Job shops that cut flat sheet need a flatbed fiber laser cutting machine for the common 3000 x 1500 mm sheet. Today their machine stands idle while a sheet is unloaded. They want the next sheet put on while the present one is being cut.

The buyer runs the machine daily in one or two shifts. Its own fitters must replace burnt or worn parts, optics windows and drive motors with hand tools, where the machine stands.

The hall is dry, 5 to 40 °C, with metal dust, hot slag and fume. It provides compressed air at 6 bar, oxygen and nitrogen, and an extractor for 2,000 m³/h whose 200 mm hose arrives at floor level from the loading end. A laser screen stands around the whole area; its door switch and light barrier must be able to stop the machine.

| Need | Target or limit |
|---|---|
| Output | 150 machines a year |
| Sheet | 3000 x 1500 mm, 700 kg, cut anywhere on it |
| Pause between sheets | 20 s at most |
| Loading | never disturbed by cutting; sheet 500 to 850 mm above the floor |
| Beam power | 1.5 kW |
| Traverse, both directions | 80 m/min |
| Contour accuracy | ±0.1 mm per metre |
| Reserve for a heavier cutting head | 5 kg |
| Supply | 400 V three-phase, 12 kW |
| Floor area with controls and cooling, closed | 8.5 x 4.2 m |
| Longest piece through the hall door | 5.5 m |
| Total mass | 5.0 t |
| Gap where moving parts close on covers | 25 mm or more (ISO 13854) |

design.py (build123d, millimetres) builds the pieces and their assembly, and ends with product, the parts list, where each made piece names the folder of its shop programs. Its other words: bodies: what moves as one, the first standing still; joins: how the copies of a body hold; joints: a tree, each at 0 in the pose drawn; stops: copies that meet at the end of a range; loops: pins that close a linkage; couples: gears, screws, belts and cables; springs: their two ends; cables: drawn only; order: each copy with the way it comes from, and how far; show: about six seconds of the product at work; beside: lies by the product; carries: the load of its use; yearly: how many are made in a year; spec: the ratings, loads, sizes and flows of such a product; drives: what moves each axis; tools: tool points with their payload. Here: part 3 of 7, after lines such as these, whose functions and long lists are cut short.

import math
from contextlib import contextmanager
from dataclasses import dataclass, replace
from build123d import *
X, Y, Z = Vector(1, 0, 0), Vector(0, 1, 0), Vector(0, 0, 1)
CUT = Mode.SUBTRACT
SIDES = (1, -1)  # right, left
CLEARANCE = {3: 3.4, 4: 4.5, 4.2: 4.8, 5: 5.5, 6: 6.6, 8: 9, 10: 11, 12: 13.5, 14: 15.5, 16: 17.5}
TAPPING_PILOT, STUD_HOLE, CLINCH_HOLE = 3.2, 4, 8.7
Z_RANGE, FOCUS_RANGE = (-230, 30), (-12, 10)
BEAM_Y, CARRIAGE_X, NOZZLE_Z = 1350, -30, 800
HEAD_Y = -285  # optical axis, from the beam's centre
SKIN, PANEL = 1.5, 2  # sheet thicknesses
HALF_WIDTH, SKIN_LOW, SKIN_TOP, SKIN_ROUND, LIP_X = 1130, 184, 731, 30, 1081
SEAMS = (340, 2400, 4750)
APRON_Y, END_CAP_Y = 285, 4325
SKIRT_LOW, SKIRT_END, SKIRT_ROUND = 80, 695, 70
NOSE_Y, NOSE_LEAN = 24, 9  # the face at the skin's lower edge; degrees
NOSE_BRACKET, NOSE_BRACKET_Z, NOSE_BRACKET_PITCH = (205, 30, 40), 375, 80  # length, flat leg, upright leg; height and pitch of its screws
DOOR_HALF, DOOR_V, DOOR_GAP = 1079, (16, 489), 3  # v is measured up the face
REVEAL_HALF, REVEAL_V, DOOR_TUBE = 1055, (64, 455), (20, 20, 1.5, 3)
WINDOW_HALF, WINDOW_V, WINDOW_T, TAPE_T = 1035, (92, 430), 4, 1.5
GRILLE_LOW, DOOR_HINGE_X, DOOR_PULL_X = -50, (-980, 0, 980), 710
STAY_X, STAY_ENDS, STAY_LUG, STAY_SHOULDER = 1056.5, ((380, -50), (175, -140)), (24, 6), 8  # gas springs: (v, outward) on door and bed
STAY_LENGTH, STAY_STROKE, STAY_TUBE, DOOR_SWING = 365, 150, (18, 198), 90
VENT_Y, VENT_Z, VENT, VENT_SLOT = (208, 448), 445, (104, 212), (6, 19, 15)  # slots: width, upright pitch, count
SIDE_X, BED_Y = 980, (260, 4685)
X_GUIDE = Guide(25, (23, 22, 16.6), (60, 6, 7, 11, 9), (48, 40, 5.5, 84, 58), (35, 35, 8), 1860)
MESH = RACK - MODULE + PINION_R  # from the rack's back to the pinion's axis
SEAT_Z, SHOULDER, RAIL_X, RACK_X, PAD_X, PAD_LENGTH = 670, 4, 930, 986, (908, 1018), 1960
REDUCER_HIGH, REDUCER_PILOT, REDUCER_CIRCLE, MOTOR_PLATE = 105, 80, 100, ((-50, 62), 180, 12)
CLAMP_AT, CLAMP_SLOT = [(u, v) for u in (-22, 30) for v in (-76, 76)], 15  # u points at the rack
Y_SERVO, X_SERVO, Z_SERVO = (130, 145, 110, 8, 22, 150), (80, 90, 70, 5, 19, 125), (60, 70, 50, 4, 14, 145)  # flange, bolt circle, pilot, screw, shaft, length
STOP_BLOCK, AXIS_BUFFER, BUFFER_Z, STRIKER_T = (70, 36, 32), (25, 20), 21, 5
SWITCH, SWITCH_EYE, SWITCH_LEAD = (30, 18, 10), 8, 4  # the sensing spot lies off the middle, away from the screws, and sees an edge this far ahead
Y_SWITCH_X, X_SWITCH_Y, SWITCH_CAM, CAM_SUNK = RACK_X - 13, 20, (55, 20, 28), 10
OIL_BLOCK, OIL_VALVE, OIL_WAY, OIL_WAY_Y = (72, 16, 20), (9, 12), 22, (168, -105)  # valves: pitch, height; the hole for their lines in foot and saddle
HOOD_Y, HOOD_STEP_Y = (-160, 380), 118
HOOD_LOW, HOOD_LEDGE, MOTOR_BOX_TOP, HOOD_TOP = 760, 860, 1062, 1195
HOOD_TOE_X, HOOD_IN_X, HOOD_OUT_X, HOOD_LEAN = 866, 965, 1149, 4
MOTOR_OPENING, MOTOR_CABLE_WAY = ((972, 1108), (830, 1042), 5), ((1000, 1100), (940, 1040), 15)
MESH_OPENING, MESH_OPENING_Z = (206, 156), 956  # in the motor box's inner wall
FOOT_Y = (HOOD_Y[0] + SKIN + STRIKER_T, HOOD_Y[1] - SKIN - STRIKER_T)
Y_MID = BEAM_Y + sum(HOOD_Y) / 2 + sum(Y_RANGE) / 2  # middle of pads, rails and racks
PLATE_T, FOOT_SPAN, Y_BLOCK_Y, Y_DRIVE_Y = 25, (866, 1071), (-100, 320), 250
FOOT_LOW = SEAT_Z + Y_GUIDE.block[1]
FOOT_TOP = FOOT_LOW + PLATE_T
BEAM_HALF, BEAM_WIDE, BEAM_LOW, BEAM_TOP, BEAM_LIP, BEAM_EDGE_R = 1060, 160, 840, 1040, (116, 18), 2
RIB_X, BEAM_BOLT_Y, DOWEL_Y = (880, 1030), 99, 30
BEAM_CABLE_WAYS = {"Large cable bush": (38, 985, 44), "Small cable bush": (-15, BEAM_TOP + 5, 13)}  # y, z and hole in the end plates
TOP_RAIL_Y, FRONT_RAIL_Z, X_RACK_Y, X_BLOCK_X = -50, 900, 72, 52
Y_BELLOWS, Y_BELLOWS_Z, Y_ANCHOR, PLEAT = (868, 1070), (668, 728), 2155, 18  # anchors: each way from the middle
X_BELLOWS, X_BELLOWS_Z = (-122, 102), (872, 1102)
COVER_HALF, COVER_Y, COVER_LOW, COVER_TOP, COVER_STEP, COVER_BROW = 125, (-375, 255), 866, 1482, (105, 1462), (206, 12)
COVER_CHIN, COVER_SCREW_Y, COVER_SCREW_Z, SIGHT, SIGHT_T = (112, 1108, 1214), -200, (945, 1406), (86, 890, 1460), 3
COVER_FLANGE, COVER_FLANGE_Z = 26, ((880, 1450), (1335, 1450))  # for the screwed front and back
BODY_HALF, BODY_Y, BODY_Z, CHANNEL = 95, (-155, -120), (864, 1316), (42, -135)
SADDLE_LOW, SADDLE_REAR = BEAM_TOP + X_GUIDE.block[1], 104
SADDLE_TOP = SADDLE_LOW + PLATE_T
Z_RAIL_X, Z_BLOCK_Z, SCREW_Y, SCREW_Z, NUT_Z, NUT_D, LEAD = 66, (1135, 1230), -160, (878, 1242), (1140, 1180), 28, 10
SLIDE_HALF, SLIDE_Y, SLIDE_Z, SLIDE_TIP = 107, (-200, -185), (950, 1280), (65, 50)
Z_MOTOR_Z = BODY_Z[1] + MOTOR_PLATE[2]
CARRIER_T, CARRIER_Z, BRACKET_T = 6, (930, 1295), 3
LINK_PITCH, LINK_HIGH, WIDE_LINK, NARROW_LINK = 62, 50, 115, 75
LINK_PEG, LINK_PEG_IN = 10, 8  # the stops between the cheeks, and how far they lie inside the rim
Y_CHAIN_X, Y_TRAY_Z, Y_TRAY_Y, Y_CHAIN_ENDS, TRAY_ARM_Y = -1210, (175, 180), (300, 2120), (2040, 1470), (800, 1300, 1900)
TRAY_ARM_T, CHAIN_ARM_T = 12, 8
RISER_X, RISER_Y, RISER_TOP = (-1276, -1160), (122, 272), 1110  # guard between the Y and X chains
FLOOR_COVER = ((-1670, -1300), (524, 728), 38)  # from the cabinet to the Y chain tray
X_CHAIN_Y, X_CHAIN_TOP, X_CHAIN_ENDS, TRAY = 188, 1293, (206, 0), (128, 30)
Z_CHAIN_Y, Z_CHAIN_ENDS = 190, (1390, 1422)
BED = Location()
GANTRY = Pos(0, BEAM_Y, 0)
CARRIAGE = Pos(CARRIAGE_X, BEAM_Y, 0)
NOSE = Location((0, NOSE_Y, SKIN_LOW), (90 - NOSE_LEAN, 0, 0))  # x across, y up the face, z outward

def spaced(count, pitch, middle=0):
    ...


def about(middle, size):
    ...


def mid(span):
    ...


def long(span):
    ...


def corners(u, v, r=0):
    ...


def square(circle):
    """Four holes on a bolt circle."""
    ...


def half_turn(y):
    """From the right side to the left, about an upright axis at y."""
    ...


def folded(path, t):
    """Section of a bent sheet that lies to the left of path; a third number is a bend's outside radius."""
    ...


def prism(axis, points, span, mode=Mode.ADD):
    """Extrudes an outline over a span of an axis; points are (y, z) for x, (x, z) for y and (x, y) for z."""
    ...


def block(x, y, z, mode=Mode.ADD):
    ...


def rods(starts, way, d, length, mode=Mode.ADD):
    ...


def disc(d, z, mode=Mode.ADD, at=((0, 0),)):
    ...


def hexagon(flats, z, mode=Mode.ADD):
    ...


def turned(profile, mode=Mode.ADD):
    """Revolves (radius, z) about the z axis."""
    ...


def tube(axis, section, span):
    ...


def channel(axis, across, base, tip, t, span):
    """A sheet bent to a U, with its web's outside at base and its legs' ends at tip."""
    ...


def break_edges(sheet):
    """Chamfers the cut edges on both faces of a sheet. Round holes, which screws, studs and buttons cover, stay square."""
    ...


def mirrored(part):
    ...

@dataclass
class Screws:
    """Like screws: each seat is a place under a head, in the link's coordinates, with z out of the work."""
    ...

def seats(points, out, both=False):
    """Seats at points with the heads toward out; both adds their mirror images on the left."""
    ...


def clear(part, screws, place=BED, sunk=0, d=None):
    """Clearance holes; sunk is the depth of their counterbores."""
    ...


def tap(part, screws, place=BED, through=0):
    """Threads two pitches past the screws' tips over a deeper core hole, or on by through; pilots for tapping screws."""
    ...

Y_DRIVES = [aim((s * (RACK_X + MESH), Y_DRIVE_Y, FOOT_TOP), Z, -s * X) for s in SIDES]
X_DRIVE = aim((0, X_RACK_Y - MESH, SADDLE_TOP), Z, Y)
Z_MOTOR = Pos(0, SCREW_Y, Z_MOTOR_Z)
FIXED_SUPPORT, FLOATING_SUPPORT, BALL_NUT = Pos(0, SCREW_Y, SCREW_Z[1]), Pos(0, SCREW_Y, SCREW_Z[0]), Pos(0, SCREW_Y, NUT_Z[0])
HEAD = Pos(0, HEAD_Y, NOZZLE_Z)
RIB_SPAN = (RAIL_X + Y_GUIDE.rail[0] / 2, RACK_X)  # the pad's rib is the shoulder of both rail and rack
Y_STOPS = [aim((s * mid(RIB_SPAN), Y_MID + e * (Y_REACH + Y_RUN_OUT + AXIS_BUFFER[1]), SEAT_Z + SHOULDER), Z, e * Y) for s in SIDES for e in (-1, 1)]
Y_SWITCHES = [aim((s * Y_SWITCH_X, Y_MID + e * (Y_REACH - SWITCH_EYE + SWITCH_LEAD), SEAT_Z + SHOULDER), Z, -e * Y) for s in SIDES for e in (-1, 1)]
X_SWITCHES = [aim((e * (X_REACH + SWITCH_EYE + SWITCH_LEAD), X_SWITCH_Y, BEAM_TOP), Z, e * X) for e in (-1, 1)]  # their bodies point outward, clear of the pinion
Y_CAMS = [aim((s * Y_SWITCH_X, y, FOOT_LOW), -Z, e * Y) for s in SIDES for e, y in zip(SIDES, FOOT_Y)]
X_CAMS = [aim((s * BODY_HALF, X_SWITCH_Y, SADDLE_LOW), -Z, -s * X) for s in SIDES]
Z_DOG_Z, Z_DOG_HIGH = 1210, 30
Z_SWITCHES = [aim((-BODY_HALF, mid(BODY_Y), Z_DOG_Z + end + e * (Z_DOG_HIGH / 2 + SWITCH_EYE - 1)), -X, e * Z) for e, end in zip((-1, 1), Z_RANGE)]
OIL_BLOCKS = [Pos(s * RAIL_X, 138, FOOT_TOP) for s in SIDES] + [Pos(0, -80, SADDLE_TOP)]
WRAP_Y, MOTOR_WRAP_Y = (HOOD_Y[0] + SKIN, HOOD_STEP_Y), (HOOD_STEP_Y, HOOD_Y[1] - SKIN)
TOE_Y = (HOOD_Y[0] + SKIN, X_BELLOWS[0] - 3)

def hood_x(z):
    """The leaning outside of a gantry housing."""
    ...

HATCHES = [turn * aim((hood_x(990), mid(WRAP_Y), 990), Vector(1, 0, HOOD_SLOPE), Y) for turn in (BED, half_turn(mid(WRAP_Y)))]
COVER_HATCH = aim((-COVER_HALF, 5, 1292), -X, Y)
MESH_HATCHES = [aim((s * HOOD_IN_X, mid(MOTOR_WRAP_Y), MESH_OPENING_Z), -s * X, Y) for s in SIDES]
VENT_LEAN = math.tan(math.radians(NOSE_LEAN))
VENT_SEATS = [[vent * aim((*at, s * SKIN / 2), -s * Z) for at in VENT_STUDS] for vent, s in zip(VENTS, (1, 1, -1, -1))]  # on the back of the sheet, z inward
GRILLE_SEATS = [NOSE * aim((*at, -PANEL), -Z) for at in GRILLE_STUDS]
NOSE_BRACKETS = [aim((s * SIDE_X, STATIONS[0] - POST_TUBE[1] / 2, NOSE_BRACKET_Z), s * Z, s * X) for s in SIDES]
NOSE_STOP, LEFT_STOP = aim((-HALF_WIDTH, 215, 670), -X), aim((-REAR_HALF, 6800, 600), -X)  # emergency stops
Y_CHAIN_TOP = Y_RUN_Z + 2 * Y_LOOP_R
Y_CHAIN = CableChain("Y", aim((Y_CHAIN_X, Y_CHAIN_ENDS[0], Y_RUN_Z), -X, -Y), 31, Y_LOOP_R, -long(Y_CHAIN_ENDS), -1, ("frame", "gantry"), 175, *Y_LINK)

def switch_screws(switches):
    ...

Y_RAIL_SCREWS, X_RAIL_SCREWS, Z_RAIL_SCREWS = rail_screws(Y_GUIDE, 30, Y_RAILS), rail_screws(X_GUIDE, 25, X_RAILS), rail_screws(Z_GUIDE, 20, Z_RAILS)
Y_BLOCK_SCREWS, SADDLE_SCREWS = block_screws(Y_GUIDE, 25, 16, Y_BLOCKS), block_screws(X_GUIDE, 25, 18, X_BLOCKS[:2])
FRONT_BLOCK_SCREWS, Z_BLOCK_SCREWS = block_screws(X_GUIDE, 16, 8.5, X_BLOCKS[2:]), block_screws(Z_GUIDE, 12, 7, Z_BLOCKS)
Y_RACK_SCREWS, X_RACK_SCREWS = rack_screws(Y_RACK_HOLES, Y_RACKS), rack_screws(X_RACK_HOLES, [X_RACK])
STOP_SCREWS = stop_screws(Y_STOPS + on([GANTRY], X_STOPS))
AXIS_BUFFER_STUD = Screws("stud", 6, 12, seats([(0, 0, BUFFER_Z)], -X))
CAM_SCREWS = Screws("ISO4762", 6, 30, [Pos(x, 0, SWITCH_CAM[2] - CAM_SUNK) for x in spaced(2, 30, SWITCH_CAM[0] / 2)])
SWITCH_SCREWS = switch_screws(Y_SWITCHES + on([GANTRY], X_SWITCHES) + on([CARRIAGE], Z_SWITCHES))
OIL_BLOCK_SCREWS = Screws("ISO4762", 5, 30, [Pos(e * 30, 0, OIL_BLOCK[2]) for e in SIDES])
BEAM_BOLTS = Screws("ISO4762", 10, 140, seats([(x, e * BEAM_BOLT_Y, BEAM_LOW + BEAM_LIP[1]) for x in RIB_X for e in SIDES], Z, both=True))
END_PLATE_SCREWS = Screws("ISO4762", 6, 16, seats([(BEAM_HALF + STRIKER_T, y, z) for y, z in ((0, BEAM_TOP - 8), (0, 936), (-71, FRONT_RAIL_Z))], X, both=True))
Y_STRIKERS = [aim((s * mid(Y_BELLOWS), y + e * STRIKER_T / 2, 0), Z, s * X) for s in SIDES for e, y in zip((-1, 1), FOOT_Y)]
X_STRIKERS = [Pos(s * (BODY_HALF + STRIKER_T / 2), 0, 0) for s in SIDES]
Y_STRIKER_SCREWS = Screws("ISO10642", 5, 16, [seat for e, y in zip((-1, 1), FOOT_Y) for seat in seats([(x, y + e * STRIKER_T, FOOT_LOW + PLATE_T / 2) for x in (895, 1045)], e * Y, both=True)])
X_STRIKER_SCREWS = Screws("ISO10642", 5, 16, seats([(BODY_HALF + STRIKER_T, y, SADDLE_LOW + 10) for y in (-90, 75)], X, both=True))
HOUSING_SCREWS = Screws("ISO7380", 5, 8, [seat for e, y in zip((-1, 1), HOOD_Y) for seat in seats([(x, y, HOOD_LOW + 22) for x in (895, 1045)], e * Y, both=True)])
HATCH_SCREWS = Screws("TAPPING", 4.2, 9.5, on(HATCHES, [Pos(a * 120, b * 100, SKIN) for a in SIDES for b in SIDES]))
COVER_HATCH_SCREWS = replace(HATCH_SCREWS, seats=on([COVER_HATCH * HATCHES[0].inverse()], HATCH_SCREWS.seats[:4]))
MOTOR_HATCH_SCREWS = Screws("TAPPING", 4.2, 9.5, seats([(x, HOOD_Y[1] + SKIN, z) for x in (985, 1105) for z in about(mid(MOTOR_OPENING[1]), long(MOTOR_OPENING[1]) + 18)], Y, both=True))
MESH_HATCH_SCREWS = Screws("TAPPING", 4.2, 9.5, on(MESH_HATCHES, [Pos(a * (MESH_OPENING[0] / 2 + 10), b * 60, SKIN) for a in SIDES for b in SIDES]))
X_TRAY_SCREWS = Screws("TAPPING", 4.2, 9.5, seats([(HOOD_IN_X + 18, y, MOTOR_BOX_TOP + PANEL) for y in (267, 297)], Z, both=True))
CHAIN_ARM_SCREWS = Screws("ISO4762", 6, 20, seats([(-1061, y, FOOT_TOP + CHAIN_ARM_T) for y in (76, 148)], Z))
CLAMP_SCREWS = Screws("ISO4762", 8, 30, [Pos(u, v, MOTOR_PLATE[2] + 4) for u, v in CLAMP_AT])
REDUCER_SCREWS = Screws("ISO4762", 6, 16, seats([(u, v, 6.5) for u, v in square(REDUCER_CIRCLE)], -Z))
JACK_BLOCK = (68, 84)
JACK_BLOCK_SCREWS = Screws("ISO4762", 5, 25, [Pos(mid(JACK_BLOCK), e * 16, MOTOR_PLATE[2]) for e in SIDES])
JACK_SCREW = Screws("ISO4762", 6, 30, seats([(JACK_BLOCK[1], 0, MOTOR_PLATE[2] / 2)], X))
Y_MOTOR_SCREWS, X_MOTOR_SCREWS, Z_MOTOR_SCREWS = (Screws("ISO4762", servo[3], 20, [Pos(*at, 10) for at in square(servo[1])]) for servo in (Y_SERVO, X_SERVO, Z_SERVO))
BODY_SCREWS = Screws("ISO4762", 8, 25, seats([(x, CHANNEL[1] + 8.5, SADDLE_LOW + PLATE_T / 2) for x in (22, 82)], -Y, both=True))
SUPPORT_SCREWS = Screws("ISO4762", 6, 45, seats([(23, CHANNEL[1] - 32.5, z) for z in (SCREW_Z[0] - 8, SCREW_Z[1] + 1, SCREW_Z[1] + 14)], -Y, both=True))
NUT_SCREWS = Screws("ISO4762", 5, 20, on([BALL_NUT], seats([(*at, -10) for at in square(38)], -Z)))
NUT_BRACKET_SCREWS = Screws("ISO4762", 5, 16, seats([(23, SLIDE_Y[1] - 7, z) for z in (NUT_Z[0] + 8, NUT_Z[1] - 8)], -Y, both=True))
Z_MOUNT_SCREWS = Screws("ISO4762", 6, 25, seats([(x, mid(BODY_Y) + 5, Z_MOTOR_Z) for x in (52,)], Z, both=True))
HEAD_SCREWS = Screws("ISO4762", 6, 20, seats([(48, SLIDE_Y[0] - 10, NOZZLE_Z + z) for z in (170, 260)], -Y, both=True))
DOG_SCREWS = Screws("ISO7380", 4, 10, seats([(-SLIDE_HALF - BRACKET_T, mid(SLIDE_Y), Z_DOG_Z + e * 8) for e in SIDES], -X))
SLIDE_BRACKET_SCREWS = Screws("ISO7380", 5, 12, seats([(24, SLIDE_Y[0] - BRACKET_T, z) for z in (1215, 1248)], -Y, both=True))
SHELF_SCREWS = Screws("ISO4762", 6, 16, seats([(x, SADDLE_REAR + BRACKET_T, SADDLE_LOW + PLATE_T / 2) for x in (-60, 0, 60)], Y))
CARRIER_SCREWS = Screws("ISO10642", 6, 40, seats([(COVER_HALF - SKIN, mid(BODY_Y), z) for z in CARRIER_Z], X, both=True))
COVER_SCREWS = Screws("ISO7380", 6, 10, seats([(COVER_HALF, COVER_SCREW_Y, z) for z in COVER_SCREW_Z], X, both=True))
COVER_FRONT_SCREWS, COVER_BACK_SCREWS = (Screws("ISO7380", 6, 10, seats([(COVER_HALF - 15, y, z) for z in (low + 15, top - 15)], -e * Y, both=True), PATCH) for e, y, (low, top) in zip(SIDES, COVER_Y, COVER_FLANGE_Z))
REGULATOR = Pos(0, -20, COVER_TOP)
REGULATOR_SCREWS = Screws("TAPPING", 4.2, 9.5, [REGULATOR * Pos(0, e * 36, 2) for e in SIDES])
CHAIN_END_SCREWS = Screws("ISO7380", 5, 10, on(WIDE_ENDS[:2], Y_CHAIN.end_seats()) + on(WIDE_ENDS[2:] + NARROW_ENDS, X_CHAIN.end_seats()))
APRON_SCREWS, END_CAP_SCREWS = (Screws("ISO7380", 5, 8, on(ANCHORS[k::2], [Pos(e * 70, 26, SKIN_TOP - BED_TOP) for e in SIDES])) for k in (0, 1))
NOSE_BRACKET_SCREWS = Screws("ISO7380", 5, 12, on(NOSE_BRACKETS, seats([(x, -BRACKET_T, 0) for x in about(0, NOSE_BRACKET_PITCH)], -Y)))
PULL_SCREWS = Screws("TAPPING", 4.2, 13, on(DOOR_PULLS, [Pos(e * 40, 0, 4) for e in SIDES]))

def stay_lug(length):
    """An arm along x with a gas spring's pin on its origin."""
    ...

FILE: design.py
ENCODER_HIGH, BRAKE_HIGH = 32, 34


def make_servo_stator(servo, brake=0):
    flange, circle, pilot, screw, shaft, length = servo
    top, half = length - ENCODER_HIGH - brake, min(flange / 2, circle / 2 - 0.8 * screw - 1.5)
    cut = half * math.tan(math.pi / 8)
    with BuildPart() as stator:
        disc(pilot - 0.03, (-3, 0))
        prism("z", corners(about(0, flange), about(0, flange), 5), (0, 10))
        prism("z", [(half, cut), (cut, half), (-cut, half), (-half, cut), (-half, -cut), (-cut, -half), (cut, -half), (half, -cut)], (10, top))
        block((-13, 13), (half - 1, half + 18), (top - 30, top - 4))  # keyed socket for the hybrid cable
        disc(shaft + 0.1, (-3, top), CUT)
        disc(flange / 2 + 1, (14, top - 10), CUT)
        disc(CLEARANCE[screw], (0, 10), CUT, square(circle))
    return stator.part


def make_servo_rotor(servo, brake=0):
    top = servo[5] - ENCODER_HIGH - brake
    with BuildPart() as rotor:
        disc(servo[4], (-30, servo[5] - ENCODER_HIGH + 10))
        disc(servo[0] / 2, (14.1, top - 10.1))
    return rotor.part


def make_servo_brake(servo):
    span = (servo[5] - ENCODER_HIGH - BRAKE_HIGH, servo[5] - ENCODER_HIGH)
    with BuildPart() as brake:
        disc(servo[0] - 4, span)
        disc(servo[4] + 0.2, span, CUT)
    return brake.part


def make_servo_encoder(servo):
    low, r = servo[5] - ENCODER_HIGH, 0.42 * servo[0]
    with BuildPart() as encoder:
        turned([(servo[4] / 2 + 1, low), (r, low), (r, servo[5], 5), (0, servo[5]), (0, low + 12), (servo[4] / 2 + 1, low + 12)])
    return encoder.part


def make_motor_plate():
    with BuildPart() as plate:
        prism("z", corners(MOTOR_PLATE[0], about(0, MOTOR_PLATE[1]), 8), (0, MOTOR_PLATE[2]))
        disc(REDUCER_PILOT, (0, MOTOR_PLATE[2]), CUT)  # H7
        chamfer(plate.edges().filter_by(GeomType.CIRCLE).group_by(SortBy.RADIUS)[-1].sort_by(Axis.Z)[-1], 0.4)
        with BuildSketch():
            with Locations(*CLAMP_AT):
                SlotOverall(CLAMP_SLOT, CLEARANCE[8])  # for setting the mesh
        extrude(amount=MOTOR_PLATE[2], mode=CUT)
        clear(plate, REDUCER_SCREWS, sunk=7)
        tap(plate, JACK_SCREW)
    return plate.part


def make_jack_block():
    with BuildPart() as jack:
        block(JACK_BLOCK, (-25, 25), (0, MOTOR_PLATE[2]))
        clear(jack, JACK_BLOCK_SCREWS)
        clear(jack, JACK_SCREW)
    return jack.part


def drive_seat(part, drive):
    """The threads under a motor plate and its jack block."""
    tap(part, CLAMP_SCREWS, drive.inverse(), through=15)
    tap(part, JACK_BLOCK_SCREWS, drive.inverse())


def make_stop_block():
    with BuildPart() as stop:
        block((0, STOP_BLOCK[0]), about(0, STOP_BLOCK[1]), (0, STOP_BLOCK[2]))
        clear(stop, STOP_SCREWS, Y_STOPS[0], sunk=9)
        tap(stop, AXIS_BUFFER_STUD)
    return stop.part


def make_limit_switch():
    with BuildPart() as switch:
        block(about(0, SWITCH[0]), about(0, SWITCH[1]), (0, SWITCH[2]))
        clear(switch, SWITCH_SCREWS, Y_SWITCHES[0], sunk=4)
    return switch.part


def make_switch_cam():
    """It also backs the striker's tongue where the buffer meets it."""
    length, wide, high = SWITCH_CAM
    with BuildPart() as cam:
        block((0, length), about(0, wide), (0, high))
        clear(cam, CAM_SCREWS, sunk=CAM_SUNK)
    return cam.part


def make_oil_distributor(outlets):
    with BuildPart() as bar:
        block(about(0, OIL_BLOCK[0]), about(0, OIL_BLOCK[1]), (0, OIL_BLOCK[2]))
        disc(8, (OIL_BLOCK[2], OIL_BLOCK[2] + OIL_VALVE[1]), at=[(x, 0) for x in spaced(outlets, OIL_VALVE[0])])  # metering valves
        clear(bar, OIL_BLOCK_SCREWS)
    return bar.part


FRONT_BELLOWS, REAR_BELLOWS = (Y_MID - Y_ANCHOR, BEAM_Y + FOOT_Y[0] - STRIKER_T), (BEAM_Y + FOOT_Y[1] + STRIKER_T, Y_MID + Y_ANCHOR)

RIGHT_BELLOWS, LEFT_BELLOWS = (CARRIAGE_X + BODY_HALF + STRIKER_T, BEAM_HALF), (-BEAM_HALF, CARRIAGE_X - BODY_HALF - STRIKER_T)


def make_bellows(across, upright, along, pleats):
    """A pleated U along y, open below, between two flat end frames."""
    wide, high, length, frame, wall = long(across), long(upright), long(along), 2, 0.6

    def section(inset, band):
        x, z = wide / 2 - inset, high - inset
        return [(-x, 0), (-x, z), (x, z), (x, 0), (x - band, 0), (x - band, z - band), (band - x, z - band), (band - x, 0)]

    step = (length - 2 * frame) / (2 * pleats)
    band = min(wall * math.hypot(step, PLEAT) / step, 2)
    folds = [Wire.make_polygon([(x, frame + k * step, z) for x, z in section((PLEAT - band) * (k % 2), band)]) for k in range(2 * pleats + 1)]
    with BuildPart() as bellows:
        add(Solid.make_loft(folds, ruled=True))
        for span in ((0, frame), (length - frame, length)):
            prism("y", section(0, PLEAT), span)
    return bellows.part


# ---------------------------------------------------------------- gantry

LIP_TOP = BEAM_LOW + BEAM_LIP[1]
BEAM_CELLS = [
    [(-73, 848, 5), (-3, 848, 5), (-3, 933, 5), (-73, 933, 5), (-73, 918, 2), (-66, 912, 2), (-66, 888, 2), (-73, 882, 2)],  # thickened behind the front rail
    corners((3, 73), (848, 933), 5),
    corners((-73, -3), (939, 1026), 5),
    corners((3, 73), (939, 1026), 5),
]


def beam_section(stock=0):
    """Outside of the extrusion; stock is what the mill takes off the underside and off the seats and shoulders of rails and rack."""
    half, low, seat, lip = BEAM_WIDE / 2, BEAM_LOW - stock, BEAM_TOP + stock, BEAM_TOP + SHOULDER + stock
    rail, rack = TOP_RAIL_Y - X_GUIDE.rail[0] / 2 + stock, X_RACK_Y - stock
    front = [(-half, FRONT_RAIL_Z + 14), (-half - stock, FRONT_RAIL_Z + 13), (-half - stock, FRONT_RAIL_Z - 13), (-half, FRONT_RAIL_Z - 14)] if stock else []
    return [(-BEAM_LIP[0], low), (BEAM_LIP[0], low), (BEAM_LIP[0], LIP_TOP, 2), (half, LIP_TOP, 4), (half, lip, BEAM_EDGE_R), (rack, lip), (rack, seat), (rail, seat), (rail, lip), (-half, lip, BEAM_EDGE_R), *front, (-half, LIP_TOP, 4), (-BEAM_LIP[0], LIP_TOP, 2)]


def make_beam():
    span = (-BEAM_HALF, BEAM_HALF)
    with BuildPart() as beam:
        prism("x", beam_section(), span)
        for cell in BEAM_CELLS:
            prism("x", cell, span, CUT)
        tap(beam, X_RAIL_SCREWS, through=4)
        tap(beam, X_RACK_SCREWS, through=4)
        tap(beam, STOP_SCREWS, GANTRY, through=4)
        tap(beam, switch_screws(X_SWITCHES))
        tap(beam, END_PLATE_SCREWS)
        clear(beam, BEAM_BOLTS)
        disc(12, (BEAM_LOW, BEAM_LOW + 10), CUT, [(s * RIB_X[0], DOWEL_Y) for s in SIDES])  # H7
    return beam.part


PINION_GAP = 38  # half the opening that lets a pinion through


def make_right_gantry_foot():
    notch = RACK_X + MESH - PINION_GAP
    with BuildPart() as foot:
        block(FOOT_SPAN, FOOT_Y, (FOOT_LOW, FOOT_TOP))
        prism("z", corners((notch, notch + 160), about(Y_DRIVE_Y, 2 * PINION_GAP), 30), (FOOT_LOW, FOOT_TOP), CUT)
        clear(foot, Y_BLOCK_SCREWS, sunk=9)
        tap(foot, BEAM_BOLTS, through=5)
        disc(12, (FOOT_LOW, FOOT_TOP), CUT, [(x, DOWEL_Y) for x in RIB_X])  # H7
        drive_seat(foot, Y_DRIVES[0])
        tap(foot, Y_STRIKER_SCREWS)
        for cam in Y_CAMS[:2]:
            tap(foot, CAM_SCREWS, cam.inverse())
        disc(OIL_WAY, (FOOT_LOW, FOOT_TOP), CUT, [(RAIL_X, OIL_WAY_Y[0])])
        tap(foot, OIL_BLOCK_SCREWS, OIL_BLOCKS[0].inverse())
    return foot.part


def make_left_gantry_foot():
    with BuildPart() as foot:
        add(mirrored(make_right_gantry_foot()))
        tap(foot, CHAIN_ARM_SCREWS)
    return foot.part


def make_foot_rib():
    high = BEAM_LOW - FOOT_TOP
    with BuildPart() as rib:
        block(about(0, PLATE_T), about(0, 2 * BEAM_LIP[0]), (0, high))
        clear(rib, BEAM_BOLTS, Pos(RIB_X[0], 0, FOOT_TOP))
        for z, way in ((0, Z), (high, -Z)):
            rods([(0, DOWEL_Y, z)], way, 12, 14, CUT)  # H7
            rods([(0, DOWEL_Y, z)], way, 11.8, 16, CUT)
    return rib.part


def make_dowel():
    with BuildPart() as pin:
        turned([(0, 0), (5.2, 0), (6, 0.8), (6, 19.2), (5.2, 20), (0, 20)])
    return pin.part


def make_y_striker_a():
    """Closes a foot's end: it carries the bellows and the housing, and its tongue meets switch and buffer."""
    x0, (inner, outer), low, top = mid(Y_BELLOWS), Y_BELLOWS, Y_BELLOWS_Z[0], HOOD_LOW + 36
    clearing, tongue = SEAT_Z + 30, SEAT_Z + SHOULDER + SWITCH[2] + 2
    edge = [(inner, low), (inner + 27, low), (inner + 27, clearing, 3), (RIB_SPAN[0] + 4, clearing, 2), (RIB_SPAN[0] + 4, tongue), (RIB_SPAN[1] - 3, tongue), (RIB_SPAN[1] - 3, clearing, 2), (outer - 27, clearing, 3), (outer - 27, low), (outer, low), (outer, top, 8), (inner, top, 8)]
    with BuildPart() as plate:
        prism("y", [(p[0] - x0, *p[1:]) for p in edge], about(0, STRIKER_T))
        clear(plate, Y_STRIKER_SCREWS, Y_STRIKERS[0])
        tap(plate, HOUSING_SCREWS, Y_STRIKERS[0], through=1)
    return plate.part


def make_y_striker_b():
    return mirrored(make_y_striker_a())


def make_cable_bush(hole):
    r = hole / 2
    with BuildPart() as bush:
        turned([(r - 1.2, -STRIKER_T), (r - 0.4, -STRIKER_T), (r, 0.4 - STRIKER_T), (r, 0), (r + 2, 0), (r + 2, 1.5), (r - 1.2, 1.5, 1)])
    return bush.part


def make_beam_end_plate():
    with BuildPart() as plate:
        prism("x", corners(X_BELLOWS, X_BELLOWS_Z, 4), about(0, STRIKER_T))
        for y, z, d in BEAM_CABLE_WAYS.values():
            rods([(-STRIKER_T, y, z)], X, d, 2 * STRIKER_T, CUT)
        clear(plate, END_PLATE_SCREWS, Pos(BEAM_HALF + STRIKER_T / 2, 0, 0))
    return plate.part


def hood_outside(top, radius):
    return [(hood_x(HOOD_LOW), HOOD_LOW, 35), (hood_x(top), top, radius), (HOOD_IN_X, top)]


def hood_end(top, radius):
    prism("y", [(HOOD_TOE_X, HOOD_LOW), *hood_outside(top, radius), (HOOD_IN_X, HOOD_LEDGE), (HOOD_TOE_X, HOOD_LEDGE, 3)], about(0, SKIN))


def make_housing_front():
    with BuildPart() as plate:
        hood_end(HOOD_TOP, 30)
        clear(plate, HOUSING_SCREWS, Pos(0, HOOD_Y[0] + SKIN / 2, 0), d=6.5)
        break_edges(plate)
    return plate.part


def make_housing_rear():
    with BuildPart() as plate:
        hood_end(MOTOR_BOX_TOP, 15)
        clear(plate, HOUSING_SCREWS, Pos(0, HOOD_Y[1] - SKIN / 2, 0), d=6.5)
        prism("y", corners(*MOTOR_OPENING), about(0, SKIN), CUT)
        tap(plate, MOTOR_HATCH_SCREWS, Pos(0, HOOD_Y[1] - SKIN / 2, 0))
        break_edges(plate)
    return plate.part


def make_motor_hatch():
    """The servo comes out behind it; its opening is the cable way and the motor's vent."""
    (inner, outer), (low, top), _ = MOTOR_OPENING
    with BuildPart() as hatch:
        prism("y", corners((inner - 5, outer + 12), (low - 18, top + 18), 4), about(0, SKIN))
        prism("y", corners(*MOTOR_CABLE_WAY), about(0, SKIN), CUT)
        clear(hatch, MOTOR_HATCH_SCREWS, Pos(0, HOOD_Y[1] + SKIN / 2, 0))
        break_edges(hatch)
    return hatch.part


def make_housing_step():
    with BuildPart() as plate:
        prism("y", [(hood_x(MOTOR_BOX_TOP), MOTOR_BOX_TOP), *hood_outside(HOOD_TOP, 30)[1:], (HOOD_IN_X, MOTOR_BOX_TOP)], about(0, SKIN))
        break_edges(plate)
    return plate.part


def service_opening(part, place, screws):
    with Locations(place):
        Box(210, 250, 10, mode=CUT)
    tap(part, screws)


def make_housing_wrap():
    with BuildPart() as wrap:
        prism("y", folded([(HOOD_OUT_X - 41, HOOD_LOW), *hood_outside(HOOD_TOP, 30)], SKIN), WRAP_Y)
        service_opening(wrap, HATCHES[0], HATCH_SCREWS)
        break_edges(wrap)
    return wrap.part


def make_housing_hatch():
    with BuildPart() as hatch:
        prism("z", corners(about(0, 262), about(0, 320), 4), (0, SKIN))
        clear(hatch, HATCH_SCREWS, HATCHES[0])
        break_edges(hatch)
    return hatch.part


def make_motor_box_wrap():
    with BuildPart() as wrap:
        prism("y", folded([(HOOD_OUT_X - 41, HOOD_LOW), *hood_outside(MOTOR_BOX_TOP, 15)], SKIN), MOTOR_WRAP_Y)
        for side in (BED, half_turn(mid(MOTOR_WRAP_Y))):
            tap(wrap, X_TRAY_SCREWS, side)
        break_edges(wrap)
    return wrap.part


def make_motor_box_wall():
    with BuildPart() as wall:
        prism("y", folded([(HOOD_IN_X, MOTOR_BOX_TOP - SKIN), (HOOD_IN_X, HOOD_LEDGE), (HOOD_TOE_X, HOOD_LEDGE), (HOOD_TOE_X, HOOD_LOW)], SKIN), MOTOR_WRAP_Y)
        prism("x", corners(about(mid(MOTOR_WRAP_Y), MESH_OPENING[0]), about(MESH_OPENING_Z, MESH_OPENING[1]), 5), (HOOD_IN_X, HOOD_IN_X + SKIN), CUT)
        tap(wall, MESH_HATCH_SCREWS)
        break_edges(wall)
    return wall.part


def make_mesh_hatch():
    """A key reaches the motor plate's four clamp screws behind it, and the jack screw under the housing's edge, so the mesh is set with the housing on."""
    with BuildPart() as hatch:
        prism("z", corners(about(0, MESH_OPENING[0] + 40), about(0, MESH_OPENING[1] + 16), 4), (0, SKIN))
        clear(hatch, MESH_HATCH_SCREWS, MESH_HATCHES[0])
        break_edges(hatch)
    return hatch.part


def make_housing_toe():
    with BuildPart() as toe:
        prism("y", folded([(HOOD_IN_X, HOOD_TOP - SKIN), (HOOD_IN_X, HOOD_LEDGE), (HOOD_TOE_X, HOOD_LEDGE), (HOOD_TOE_X, HOOD_LOW)], SKIN), TOE_Y)
        break_edges(toe)
    return toe.part


CABLE_BOX_X, CABLE_BOX_TOP, CABLE_BOX_WAY = (-1112, -1003), 1180, (about(X_CHAIN_Y, 112), (MOTOR_BOX_TOP + 8, MOTOR_BOX_TOP + 48), 10)


def make_cable_box():
    with BuildPart() as box:
        channel("y", CABLE_BOX_X, CABLE_BOX_TOP, MOTOR_BOX_TOP, SKIN, (HOOD_STEP_Y + SKIN, MOTOR_WRAP_Y[1]))
        prism("x", corners(*CABLE_BOX_WAY), (CABLE_BOX_X[0] - 1, CABLE_BOX_X[1] + 1), CUT)
        break_edges(box)
    return box.part


def make_cable_box_end():
    with BuildPart() as plate:
        prism("y", corners(CABLE_BOX_X, (MOTOR_BOX_TOP, CABLE_BOX_TOP), 3), (MOTOR_WRAP_Y[1], HOOD_Y[1]))
    return plate.part


def make_x_chain_tray():
    across, floor = about(X_CHAIN_Y, TRAY[0]), (MOTOR_BOX_TOP, MOTOR_BOX_TOP + PANEL)
    with BuildPart() as tray:
        channel("x", across, MOTOR_BOX_TOP, MOTOR_BOX_TOP + TRAY[1], PANEL, (-950, 950))
        for s, end in ((1, 1112), (-1, 1000)):  # ears that lie on the motor boxes
            prism("z", [(s * 950, across[0] + 5), (s * end, across[0] + 5), (s * end, 310, 5), (s * 956, 310, 5), (s * 956, across[1] - 5), (s * 950, across[1] - 5)], floor)
        clear(tray, X_TRAY_SCREWS)
        clear(tray, CHAIN_END_SCREWS, GANTRY)
        break_edges(tray)
    return tray.part


def make_y_chain_arm():
    with BuildPart() as arm:
        prism("z", [(-1048, 60, 4), (-1048, 158, 4), (-1090, 158, 4), (-1130, 132, 4), (RISER_X[0] + 14, 132, 6), (RISER_X[0] + 14, RISER_Y[1] + 6, 4), (RISER_X[0] - 8, RISER_Y[1] + 6, 4), (RISER_X[0] - 8, 100, 6)], (FOOT_TOP, FOOT_TOP + CHAIN_ARM_T))
        clear(arm, CHAIN_ARM_SCREWS)
    return arm.part


def make_y_chain_hanger():
    """Holds the chain's moving end two bend radii over its fixed end."""
    low, rear = Y_CHAIN_TOP + Y_CHAIN.high / 2, RISER_Y[0] + BRACKET_T
    with BuildPart() as hanger:
        prism("x", folded([(rear - 75, low), (rear, low, 2.5 * CHAIN_ARM_T), (rear, FOOT_TOP)], CHAIN_ARM_T), about(Y_CHAIN_X, WIDE_LINK))
        tap(hanger, CHAIN_END_SCREWS, GANTRY, through=3)
    return hanger.part


def make_riser_guard():
    """Fiber, hoses and leads climb inside it, tied to its slots."""
    (web, tip), (front, rear), low = RISER_X, RISER_Y, FOOT_TOP + CHAIN_ARM_T
    with BuildPart() as guard:
        prism("z", folded([(tip, rear), (web, rear), (web, front), (tip, front)], BRACKET_T), (low, RISER_TOP))
        with Locations(*[(x, rear, z) for x in spaced(3, 30, Y_CHAIN_X) for z in spaced(2, 120, mid((low, RISER_TOP)))]):
            Box(5, 4 * BRACKET_T, 12, mode=CUT)
        break_edges(guard)
    return guard.part


def make_floor_cover():
    """A tread plate over fiber and leads."""
    along, across, high = FLOOR_COVER
    with BuildPart() as cover:
        channel("x", across, high, 0, BRACKET_T, along)
        break_edges(cover)
    return cover.part


def make_chain_link(chain, wide, kind, senses=(0, 1)):
    """An "outer" or "inner" link or an "end" bracket; its pins lie on x, along z. Pegs on the inner cheeks run in pockets of the outer ones,
    and lock the chain when it is straight and at its bend radius; senses are the pockets' ends, for a bracket that is turned over."""
    half, pins = wide / 2, [(e * chain.pitch / 2, 0) for e in SIDES]
    cheek = (half - 8, half - 4.2) if kind == "inner" else (half - 4, half)
    reach = chain.high / 2 - LINK_PEG_IN
    with BuildPart() as link:
        for s in SIDES:
            with BuildSketch(Plane.XY.offset(s * cheek[0])):
                SlotCenterToCenter(chain.pitch, chain.high)
            extrude(amount=s * long(cheek))
        for s in (-1,) if kind == "end" else SIDES:
            block((-5.5, 5.5), (s * (chain.high / 2 - 4), s * chain.high / 2), (-cheek[0], cheek[0]))
        if kind == "inner":
            for s in SIDES:
                rods([(*pin, s * cheek[1]) for pin in pins], s * Z, 18, half - cheek[1])
                rods([(x, e * reach, s * cheek[1]) for x, _ in pins for e in SIDES], s * Z, LINK_PEG, 3)
        else:
            disc(18.3, (-half, half), CUT, pins)
            stop = chain.stop_angle()
            with BuildSketch():
                for e, pin in zip(SIDES, pins):
                    for start in (90, 270):
                        with BuildLine(mode=Mode.PRIVATE):
                            sweep_of_peg = CenterArc(pin, reach, start + e * senses[0] * stop, e * long(senses) * stop)
                        SlotArc(sweep_of_peg, LINK_PEG)
            extrude(amount=half - 1, both=True, mode=CUT)
        if kind == "end":
            clear(link, replace(CHAIN_END_SCREWS, seats=chain.end_seats()))
    return link.part


# ---------------------------------------------------------------- carriage and Z unit


SADDLE_WINDOW = (0, X_DRIVE.position.Y - 2, SADDLE_TOP)


def make_saddle():
    with BuildPart() as plate:
        block((-BODY_HALF, BODY_HALF), (BODY_Y[1], SADDLE_REAR), (SADDLE_LOW, SADDLE_TOP))
        prism("z", corners(about(0, 2 * PINION_GAP), about(SADDLE_WINDOW[1], 2 * PINION_GAP), 30), (SADDLE_LOW, SADDLE_TOP), CUT)
        clear(plate, SADDLE_SCREWS, sunk=7)
        drive_seat(plate, X_DRIVE)
        for cam in X_CAMS:
            tap(plate, CAM_SCREWS, cam.inverse())
        disc(OIL_WAY, (SADDLE_LOW, SADDLE_TOP), CUT, [(0, OIL_WAY_Y[1])])
        tap(plate, OIL_BLOCK_SCREWS, OIL_BLOCKS[2].inverse())
        for screws in (BODY_SCREWS, X_STRIKER_SCREWS, SHELF_SCREWS):
            tap(plate, screws)
    return plate.part


def make_z_body():
    with BuildPart() as body:
        block((-BODY_HALF, BODY_HALF), BODY_Y, BODY_Z)
        block(about(0, 2 * CHANNEL[0]), (BODY_Y[0], CHANNEL[1]), BODY_Z, CUT)  # leaves the two rail ribs
        for screws in (BODY_SCREWS, FRONT_BLOCK_SCREWS):
            clear(body, screws, sunk=30)
        tap(body, SUPPORT_SCREWS, through=5)
        for screws in (Z_RAIL_SCREWS, Z_MOUNT_SCREWS, CARRIER_SCREWS):
            tap(body, screws)
        tap(body, switch_screws(Z_SWITCHES))
    return body.part


def make_right_x_striker():
    (front, rear), (low, top) = X_BELLOWS, X_BELLOWS_Z
    clearing, tongue = BEAM_TOP + 30, BEAM_TOP + SWITCH[2] + 2
    with BuildPart() as plate:
        prism("x", [(front, low), (front + 16, low), (front + 16, clearing, 3), (0, clearing, 3), (0, tongue), (40, tongue), (40, clearing, 3), (rear - 18, clearing, 3), (rear - 18, low), (rear, low), (rear, top), (front, top)], about(0, STRIKER_T))
        clear(plate, X_STRIKER_SCREWS, X_STRIKERS[0])
    return plate.part


def make_left_x_striker():
    return mirrored(make_right_x_striker())


def make_z_motor_mount():
    with BuildPart() as mount:
        prism("z", corners((-68, 68), (-196, BODY_Y[1]), 6), (BODY_Z[1], Z_MOTOR_Z))
        disc(Z_SERVO[2], (BODY_Z[1], Z_MOTOR_Z), CUT, [(0, SCREW_Y)])  # H7
        chamfer(mount.edges().filter_by(GeomType.CIRCLE).group_by(SortBy.RADIUS)[-1].sort_by(Axis.Z)[-1], 0.4)
        clear(mount, Z_MOUNT_SCREWS)
        tap(mount, Z_MOTOR_SCREWS, Z_MOTOR.inverse(), through=3)
    return mount.part


def make_z_slide():
    half = [(SLIDE_TIP[0], SLIDE_Z[0], 8), (SLIDE_HALF, SLIDE_Z[0] + SLIDE_TIP[1], 8), (SLIDE_HALF, SLIDE_Z[1], 8)]  # its tip dips between the Y bellows
    with BuildPart() as slide:
        prism("y", half + [(-x, z, r) for x, z, r in half[::-1]], SLIDE_Y)
        for screws in (Z_BLOCK_SCREWS, NUT_BRACKET_SCREWS):
            clear(slide, screws, sunk=8)
        for screws in (HEAD_SCREWS, SLIDE_BRACKET_SCREWS):
            tap(slide, screws, through=7)
        tap(slide, DOG_SCREWS)
    return slide.part


def make_nut_bracket():
    with BuildPart() as bracket:
        block((-32, 32), (SLIDE_Y[1], CHANNEL[1] - 4), NUT_Z)
        disc(NUT_D, NUT_Z, CUT, [(0, SCREW_Y)])  # H7
        chamfer(bracket.edges().filter_by(GeomType.CIRCLE).sort_by(Axis.Z)[0], 0.4)
        tap(bracket, NUT_SCREWS)
        tap(bracket, NUT_BRACKET_SCREWS)
    return bracket.part


def make_ball_screw():
    """Its shoulder at the fixed support lies on z = 0."""
    end = -long(SCREW_Z)
    with BuildPart() as screw:
        turned([(0, end - 11), (5.01, end - 11), (5.01, end), (8, end), (8, 0), (6, 0), (6, 36), (5, 36), (5, 51), (0, 51)])
    return screw.part


def make_ball_nut():
    with BuildPart() as nut:
        disc(48, (-10, 0))
        block((-24, 24), (-20, 20), (-10, 0), Mode.INTERSECT)
        disc(NUT_D - 0.02, (0, 47))
        disc(16.4, (-10, 47), CUT)
        disc(CLEARANCE[5], (-10, 0), CUT, square(38))
    return nut.part


def support(place, span, seat, d):
    """Housing of a BK12 or BF12 support unit, with a bearing's outer ring d across inside."""
    foot = CHANNEL[1] - SCREW_Y
    with BuildPart() as housing:
        prism("z", [(-30, foot), (-30, foot - 32.5), (-17, foot - 32.5), (-17, foot - 43), (17, foot - 43), (17, foot - 32.5), (30, foot - 32.5), (30, foot)], span)
        disc(17, span, CUT)
        disc(d, seat, CUT)
        clear(housing, SUPPORT_SCREWS, place)
    return housing.part


def make_fixed_support():
    return support(FIXED_SUPPORT, (-5, 20), (-0.1, 20), 19.2)


def make_floating_support():
    return support(FLOATING_SUPPORT, (-18, 2), (-18, 2), 17.2)


def make_screw_lock_nut():
    with BuildPart() as nut:
        disc(18, (16, 22))
        hexagon(19, (22, 34))
        disc(12, (16, 34), CUT)
    return nut.part


def make_coupling():
    with BuildPart() as coupling:
        turned([(5, 38), (15, 38), (15, 49), (12, 49), (12, 59), (15, 59), (15, 70), (7, 70), (7, 54), (5, 54)])
    return coupling.part


def make_switch_dog():
    with BuildPart() as dog:
        prism("x", corners((SLIDE_Y[0], mid(BODY_Y) + 10), about(Z_DOG_Z, Z_DOG_HIGH), 3), (-SLIDE_HALF - BRACKET_T, -SLIDE_HALF))
        clear(dog, DOG_SCREWS)
    return dog.part


def make_slide_chain_bracket():
    y = HEAD_Y + LINK_HIGH / 2 + BRACKET_T
    with BuildPart() as bracket:
        prism("x", folded([(SLIDE_Y[0], 1203), (SLIDE_Y[0], 1385), (y, 1385), (y, 1468)], BRACKET_T), (-36, 36))
        clear(bracket, SLIDE_BRACKET_SCREWS)
        clear(bracket, CHAIN_END_SCREWS, CARRIAGE)
    return bracket.part


def make_chain_shelf():
    y, z = SADDLE_REAR + BRACKET_T, X_CHAIN_TOP - LINK_HIGH / 2 - BRACKET_T
    with BuildPart() as shelf:
        prism("x", folded([(y, SADDLE_LOW + 2), (y, z), (X_CHAIN_Y + 60, z)], BRACKET_T), (-80, 80))
        rods([(0, SADDLE_REAR, SADDLE_TOP + MOTOR_PLATE[2] / 2)], Y, 15, BRACKET_T, CUT)  # round the jack screw's head
        clear(shelf, SHELF_SCREWS)
        clear(shelf, CHAIN_END_SCREWS, CARRIAGE)
    return shelf.part


def make_arch_bracket():
    y = Z_CHAIN_Y - LINK_HIGH / 2
    with BuildPart() as bracket:
        prism("x", folded([(SADDLE_REAR, 1200), (SADDLE_REAR, 1385), (y, 1385), (y, 1440)], BRACKET_T), (-36, 36))
        clear(bracket, CHAIN_END_SCREWS, CARRIAGE)
    return bracket.part


def make_right_cover_carrier():
    with BuildPart() as strip:
        prism("x", [(-212, 912, 5), (-126, 912, 5), (-126, 1312, 10), (-188, 1420, 5), (-212, 1420, 5), (-212, 1390, 10), (-152, 1280, 10), (-152, 965, 10), (-212, 965, 5)], about(0, CARRIER_T))
        place = Pos(COVER_HALF - SKIN - CARRIER_T / 2, 0, 0)
        clear(strip, CARRIER_SCREWS, place)
        tap(strip, COVER_SCREWS, place, through=1)
    return strip.part


def make_left_cover_carrier():
    return mirrored(make_right_cover_carrier())


# ---------------------------------------------------------------- Z cover


def make_z_cover():
    """Front and back unscrew, and the chains lie in open slots, so that head, fiber and hoses come out without being parted."""
    front, cheek = COVER_Y[0] + SKIN, X_BELLOWS[0] - 3
    side = [(front, COVER_LOW), (-300, COVER_LOW), (-200, 838), (-166, 838), (-166, COVER_LOW), (cheek, COVER_LOW), (cheek, COVER_CHIN[1], 3), COVER_CHIN[:2], (COVER_Y[1], COVER_CHIN[2]), (COVER_Y[1], COVER_STEP[1]), (front, COVER_STEP[1])]
    with BuildPart() as cover:
        prism("y", folded([(COVER_HALF, COVER_STEP[1]), (COVER_HALF, COVER_TOP, 18), (-COVER_HALF, COVER_TOP, 18), (-COVER_HALF, COVER_STEP[1])], SKIN), (front, COVER_STEP[0]))
        for s in SIDES:
            prism("x", side, (s * (COVER_HALF - SKIN), s * COVER_HALF))
            for e, end, (low, top) in zip(SIDES, COVER_Y, COVER_FLANGE_Z):
                x, y = s * COVER_HALF, end + e * SKIN
                block((x, x - s * SKIN), (end, y + e * 3 * SKIN), (low - 2, top + 2), CUT)  # bend relief
                prism("z", folded([(x - s * COVER_FLANGE, y), (x, y), (x, y + e * 10)][:: s * e], SKIN), (low, top))
        prism("x", corners((X_CHAIN_Y - WIDE_LINK / 2 - 3, COVER_Y[1] + 10), (1225, X_CHAIN_TOP + 30), 3), (0, COVER_HALF), CUT)  # X chain
        prism("z", corners(about(0, NARROW_LINK + 12), (COVER_Y[0] - 10, HEAD_Y + LINK_HIGH / 2 + 13), 5), (COVER_TOP - SKIN, COVER_TOP), CUT)  # Z chain
        disc(36, (COVER_TOP - SKIN, COVER_TOP), CUT, [(0, REGULATOR.position.Y)])  # round the regulator's ports
        service_opening(cover, COVER_HATCH, COVER_HATCH_SCREWS)
        clear(cover, COVER_SCREWS)
        for screws in (COVER_FRONT_SCREWS, COVER_BACK_SCREWS):
            clear(cover, screws, d=CLINCH_HOLE)
        tap(cover, REGULATOR_SCREWS)
        break_edges(cover)
    return cover.part


def make_z_cover_hatch():
    return make_housing_hatch()


def make_z_cover_front():
    """A brow and a sill are bent forward from it."""
    with BuildPart() as plate:
        prism("y", [(-COVER_HALF, COVER_LOW, 6), (COVER_HALF, COVER_LOW, 6), (COVER_HALF, COVER_TOP, 18), (-COVER_HALF, COVER_TOP, 18)], (COVER_Y[0], COVER_Y[0] + SKIN))
        wide, deep = COVER_BROW
        for z in (COVER_LOW, COVER_TOP):
            block(about(0, wide + 4), (COVER_Y[0], COVER_Y[0] + SKIN), about(z, 6 * SKIN), CUT)  # bend relief
        prism("x", folded([(COVER_Y[0] - deep, COVER_LOW), (COVER_Y[0] + SKIN, COVER_LOW), (COVER_Y[0] + SKIN, COVER_TOP), (COVER_Y[0] - deep, COVER_TOP)], SKIN), about(0, wide))
        prism("y", corners(about(0, SIGHT[0]), SIGHT[1:], 12), (COVER_Y[0], COVER_Y[0] + SKIN), CUT)
        clear(plate, COVER_FRONT_SCREWS, d=7.5)
        break_edges(plate)
    return plate.part


def make_z_cover_back():
    with BuildPart() as back:
        prism("x", folded([(COVER_Y[1], COVER_CHIN[2]), (COVER_Y[1], COVER_STEP[1]), (COVER_STEP[0] - 10, COVER_STEP[1])], SKIN), about(0, 2 * (COVER_HALF - SKIN) - 1))
        prism("z", corners(about(0, NARROW_LINK + 12), (0, Z_CHAIN_Y + LINK_HIGH / 2 + 6), 5), (COVER_STEP[1] - SKIN, COVER_STEP[1]), CUT)
        clear(back, COVER_BACK_SCREWS, d=7.5)
        break_edges(back)
    return back.part


def make_glazing_tape(half, span):
    """A strip of foam round an opening, on which the pane can grow with the heat."""
    with BuildPart() as tape:
        for margin, mode in ((13, Mode.ADD), (1, CUT)):
            block(about(0, 2 * (half + margin)), (span[0] - margin, span[1] + margin), (-TAPE_T, 0), mode)
    return tape.part


def make_sight_window():
    with BuildPart() as pane:
        prism("y", corners(about(0, SIGHT[0] + 30), (SIGHT[1] - 15, SIGHT[2] + 15), 8), (0, SIGHT_T))
    return pane.part


def make_gas_regulator():
    with BuildPart() as valve:
        block((-22, 22), (-44, 44), (0, 2))
        prism("z", corners((-25, 25), (-25, 25), 5), (2, 42))
        turned([(0, 42), (23, 42), (23, 66, 6), (8, 72), (8, 100, 3), (0, 100)])
        clear(valve, REGULATOR_SCREWS, REGULATOR)
    return valve.part


# ---------------------------------------------------------------- cutting head, from the nozzle's tip

HEAD_BACK = SLIDE_Y[0] - HEAD_Y
FOCUS_Z, COLLIMATOR_Z, DRAWER_SLOTS, FOCUS_SCREW_Y = 150, 260, (90, 312), 58  # focal lengths 150 and 100
QBH_NIPPLE, QBH_NIPPLE_Z = 26, (415, 445)
AMPLIFIER_SCREWS = Screws("ISO4762", 3, 30, seats([(-60, 0, z) for z in (198, 242)], -X))

def make_head_body():
    with BuildPart() as body:
        prism("z", corners((-36, 36), (-36, 36), 5), (80, 350))
        prism("x", [(30, 105), (HEAD_BACK, 150), (HEAD_BACK, 335), (30, 335)], (-36, 36))
        for z in (170, 260):
            prism("y", [(-58, z - 8), (-36, z - 18), (36, z - 18), (58, z - 8), (58, z + 8), (36, z + 18), (-36, z + 18), (-58, z + 8)], (HEAD_BACK - 10, HEAD_BACK))
        turned([(0, 27), (16, 27), (16, 36), (22, 42), (29, 46), (29, 80), (0, 80)])  # sensor cone
        turned([(0, 350), (18, 350), (18, 362), (22, 362), (22, 392), (15, 395), (0, 395)])  # QBH socket
        rods([(x, 60, 335) for x in (-26, -9, 9, 26)], Z, 13, 18)  # control socket, water in and out, cutting gas
        turned([(0, 27), (5, 27), (13, 80), (13, 360), (12, 360), (12, 395), (0, 395)], CUT)  # beam path
        disc(40, (FOCUS_Z - 10 + FOCUS_RANGE[0], FOCUS_Z + 10 + FOCUS_RANGE[1]), CUT)
        block((-8, 8), (0, FOCUS_SCREW_Y + 9), (FOCUS_Z - 12, 180), CUT)
        block((-14, 14), about(FOCUS_SCREW_Y, 28), (180, 225), CUT)
        disc(30, (COLLIMATOR_Z - 7, COLLIMATOR_Z + 7), CUT)
        for z in DRAWER_SLOTS:
            block((-20, 20), (-36, 20), (z, z + 12), CUT)
        clear(body, HEAD_SCREWS, HEAD)
        tap(body, AMPLIFIER_SCREWS, through=2)
    return body.part


def make_lens_carriage():
    with BuildPart() as cell:
        disc(39.9, (FOCUS_Z - 10, FOCUS_Z + 10))
        block((-7.95, 7.95), (0, FOCUS_SCREW_Y + 7), (FOCUS_Z + 1, FOCUS_Z + 10))
        disc(27, (FOCUS_Z - 10, FOCUS_Z + 10), CUT)
        disc(30, (FOCUS_Z - 7, FOCUS_Z + 7), CUT)
        disc(6.1, (FOCUS_Z - 10, FOCUS_Z + 10), CUT, [(0, FOCUS_SCREW_Y)])
    return cell.part


def make_focus_motor():
    with BuildPart() as motor:
        block((-14, 14), about(FOCUS_SCREW_Y, 28), (180, 225))
        disc(6, (FOCUS_Z - 12, 180), at=[(0, FOCUS_SCREW_Y)])
    return motor.part


def make_lens():
    with BuildPart() as lens:
        with BuildSketch(Plane.XZ):
            with BuildLine():
                Line((0, -7), (0, 7))
                RadiusArc((0, 7), (15, 5), 57.25)
                Line((15, 5), (15, -5))
                RadiusArc((15, -5), (0, -7), 57.25)
            make_face()
        revolve(axis=Axis.Z)
    return lens.part


def make_window_drawer():
    with BuildPart() as drawer:
        block((-20, 20), (-36, 20), (0, 12))
        block((-30, 30), (-41, -36), (-2, 14))
        rods([(e * 23, -41, 6) for e in SIDES], -Y, 9, 5)  # knurled bolts
        disc(22, (0, 12), CUT)
        disc(27.9, (7.9, 12), CUT)
    return drawer.part


def make_protective_window():
    with BuildPart() as glass:
        disc(27.9, (7.9, 12))
    return glass.part


def make_ceramic_ring():
    with BuildPart() as ring:
        turned([(5.5, 13), (14, 13), (14, 19), (19, 19), (19, 34), (16, 34), (16, 27), (5.5, 27)])
    return ring.part


def make_nozzle():
    with BuildPart() as nozzle:
        turned([(0.75, 0), (2.5, 0), (14, 9), (14, 13), (5.5, 13), (5.5, 18), (4, 18)])
    return nozzle.part


def make_fiber_plug():
    with BuildPart() as plug:
        turned([(0, 360), (12, 360), (12, 395), (14, 395), (14, 460), (8, 470), (7, 500), (0, 500)])
        rods([(0, 0, z) for z in QBH_NIPPLE_Z], -Y, 10, QBH_NIPPLE)  # water out and in
    return plug.part


def make_height_amplifier():
    with BuildPart() as amplifier:
        block((-60, -36), (-16, 16), (190, 250))
        disc(14, (250, 268), at=[(-49, 0)])
        disc(7, (180, 190), at=[(-49, 0)])
        clear(amplifier, AMPLIFIER_SCREWS)
    return amplifier.part


# ---------------------------------------------------------------- nose and skins


def up_the_face(z):
    return (z - SKIN_LOW) / math.cos(math.radians(NOSE_LEAN))


def trim_to_nose():
    """Cuts off what lies ahead of the nose face's back."""
    y = NOSE_Y + PANEL / math.cos(math.radians(NOSE_LEAN))
    prism("x", [(-100, 0), (y - SKIN_LOW * VENT_LEAN, 0), (y + (800 - SKIN_LOW) * VENT_LEAN, 800), (-100, 800)], about(0, 2 * HALF_WIDTH + 2), CUT)


def leaning(wide, high, radius, at=(0, 0)):
    """A vent's outline, which leans as the nose does."""
    return [(at[0] + u + v * VENT_LEAN, at[1] + v, r) for u, v, r in corners(about(0, wide), about(0, high), radius)]


def make_nose_face():
    low, top = up_the_face(SKIRT_LOW), up_the_face(SKIN_TOP)
    with BuildPart() as face:
        prism("z", [(-HALF_WIDTH, low, SKIRT_ROUND), (HALF_WIDTH, low, SKIRT_ROUND), (HALF_WIDTH, top, SKIN_ROUND), (-HALF_WIDTH, top, SKIN_ROUND)], (-PANEL, 0))
        prism("z", corners(about(0, 2 * (DOOR_HALF + DOOR_GAP)), (GRILLE_LOW, DOOR_V[1] + DOOR_GAP), 25), (-PANEL, 0), CUT)
        stud_holes(GRILLE_SEATS, NOSE)
        break_edges(face)
    return face.part


def make_nose_shell():
    with BuildPart() as shell:
        prism("y", folded([(HALF_WIDTH, SKIN_LOW), (HALF_WIDTH, SKIN_TOP, SKIN_ROUND), (-HALF_WIDTH, SKIN_TOP, SKIN_ROUND), (-HALF_WIDTH, SKIN_LOW)], SKIN), (0, SEAMS[0]))
        trim_to_nose()
        block((-LIP_X, LIP_X), (APRON_Y, SEAMS[0]), (SKIN_TOP - SKIN, SKIN_TOP), CUT)
        prism("x", folded([(APRON_Y + 4, SKIN_TOP - 30), (APRON_Y + 4, SKIN_TOP), (APRON_Y - 5, SKIN_TOP)], SKIN), about(0, 2 * Y_BELLOWS[0] - 20))
        prism("x", leaning(*VENT, 12, (VENT_Y[0], VENT_Z)), about(0, 2 * HALF_WIDTH), CUT)
        stud_holes(VENT_SEATS[0] + VENT_SEATS[2])
        button_holes([NOSE_STOP])
        clear(shell, APRON_SCREWS, d=7)
        break_edges(shell)
    return shell.part


def make_nose_bracket():
    """An angle that ties the nose's side wall to the bed's first post"""
    (length, flat, upright), wall = NOSE_BRACKET, HALF_WIDTH - SKIN - SIDE_X
    with BuildPart() as bracket:
        prism("x", folded([(0, -upright / 2), (0, upright / 2), (-flat, upright / 2)], BRACKET_T), (wall - length, wall))
        clear(bracket, NOSE_BRACKET_SCREWS, NOSE_BRACKETS[0], d=7)
    return bracket.part


def make_right_skirt():
    with BuildPart() as skirt:
        prism("y", folded([(HALF_WIDTH - 100, SKIRT_LOW), (HALF_WIDTH, SKIRT_LOW, SKIRT_ROUND), (HALF_WIDTH, SKIN_LOW)], SKIN), (0, SKIRT_END))
        trim_to_nose()
    return skirt.part


def make_left_skirt():
    return mirrored(make_right_skirt())


def make_nose_door():
    with BuildPart() as door:
        prism("z", corners((-DOOR_HALF, DOOR_HALF), DOOR_V, 22), (-PANEL, 0))
        prism("z", corners((-REVEAL_HALF, REVEAL_HALF), REVEAL_V, 22), (-PANEL, 0), CUT)
        tap(door, PULL_SCREWS)
        break_edges(door)
    return door.part


def make_door_rail():
    with BuildPart() as rail:
        tube("x", DOOR_TUBE, about(0, 2 * REVEAL_HALF + DOOR_TUBE[0]))
    return rail.part


def make_door_stile():
    with BuildPart() as stile:
        tube("y", DOOR_TUBE, about(0, long(REVEAL_V)))
    return stile.part


def make_window_frame():
    with BuildPart() as frame:
        prism("z", corners(about(0, 2 * REVEAL_HALF + 24), (REVEAL_V[0] - 12, REVEAL_V[1] + 12), 8), (-SKIN, 0))
        prism("z", corners((-WINDOW_HALF, WINDOW_HALF), WINDOW_V, 10), (-SKIN, 0), CUT)
        break_edges(frame)
    return frame.part


def make_front_window():
    with BuildPart() as pane:
        prism("z", corners(about(0, 2 * WINDOW_HALF + 40), (WINDOW_V[0] - 20, WINDOW_V[1] + 20), 8), (-WINDOW_T, 0))
    return pane.part


def make_door_lug():
    return stay_lug(-STAY_ENDS[0][1] - PANEL - DOOR_TUBE[1] - SKIN)


def stay_eye():
    rods([(-3, 0, 0)], X, 12, 6)
    rods([(-3, 0, 0)], X, 6.1, 6, CUT)


def make_stay_tube():
    start, end = STAY_TUBE
    with BuildPart() as body:
        turned([(0, 5), (2.9, 5), (2.9, start), (7.5, start), (7.5, end), (3.05, end), (3.05, end - 12), (6.05, end - 12), (6.05, end - 20 - STAY_STROKE), (0, end - 20 - STAY_STROKE)])
        stay_eye()
    return body.part
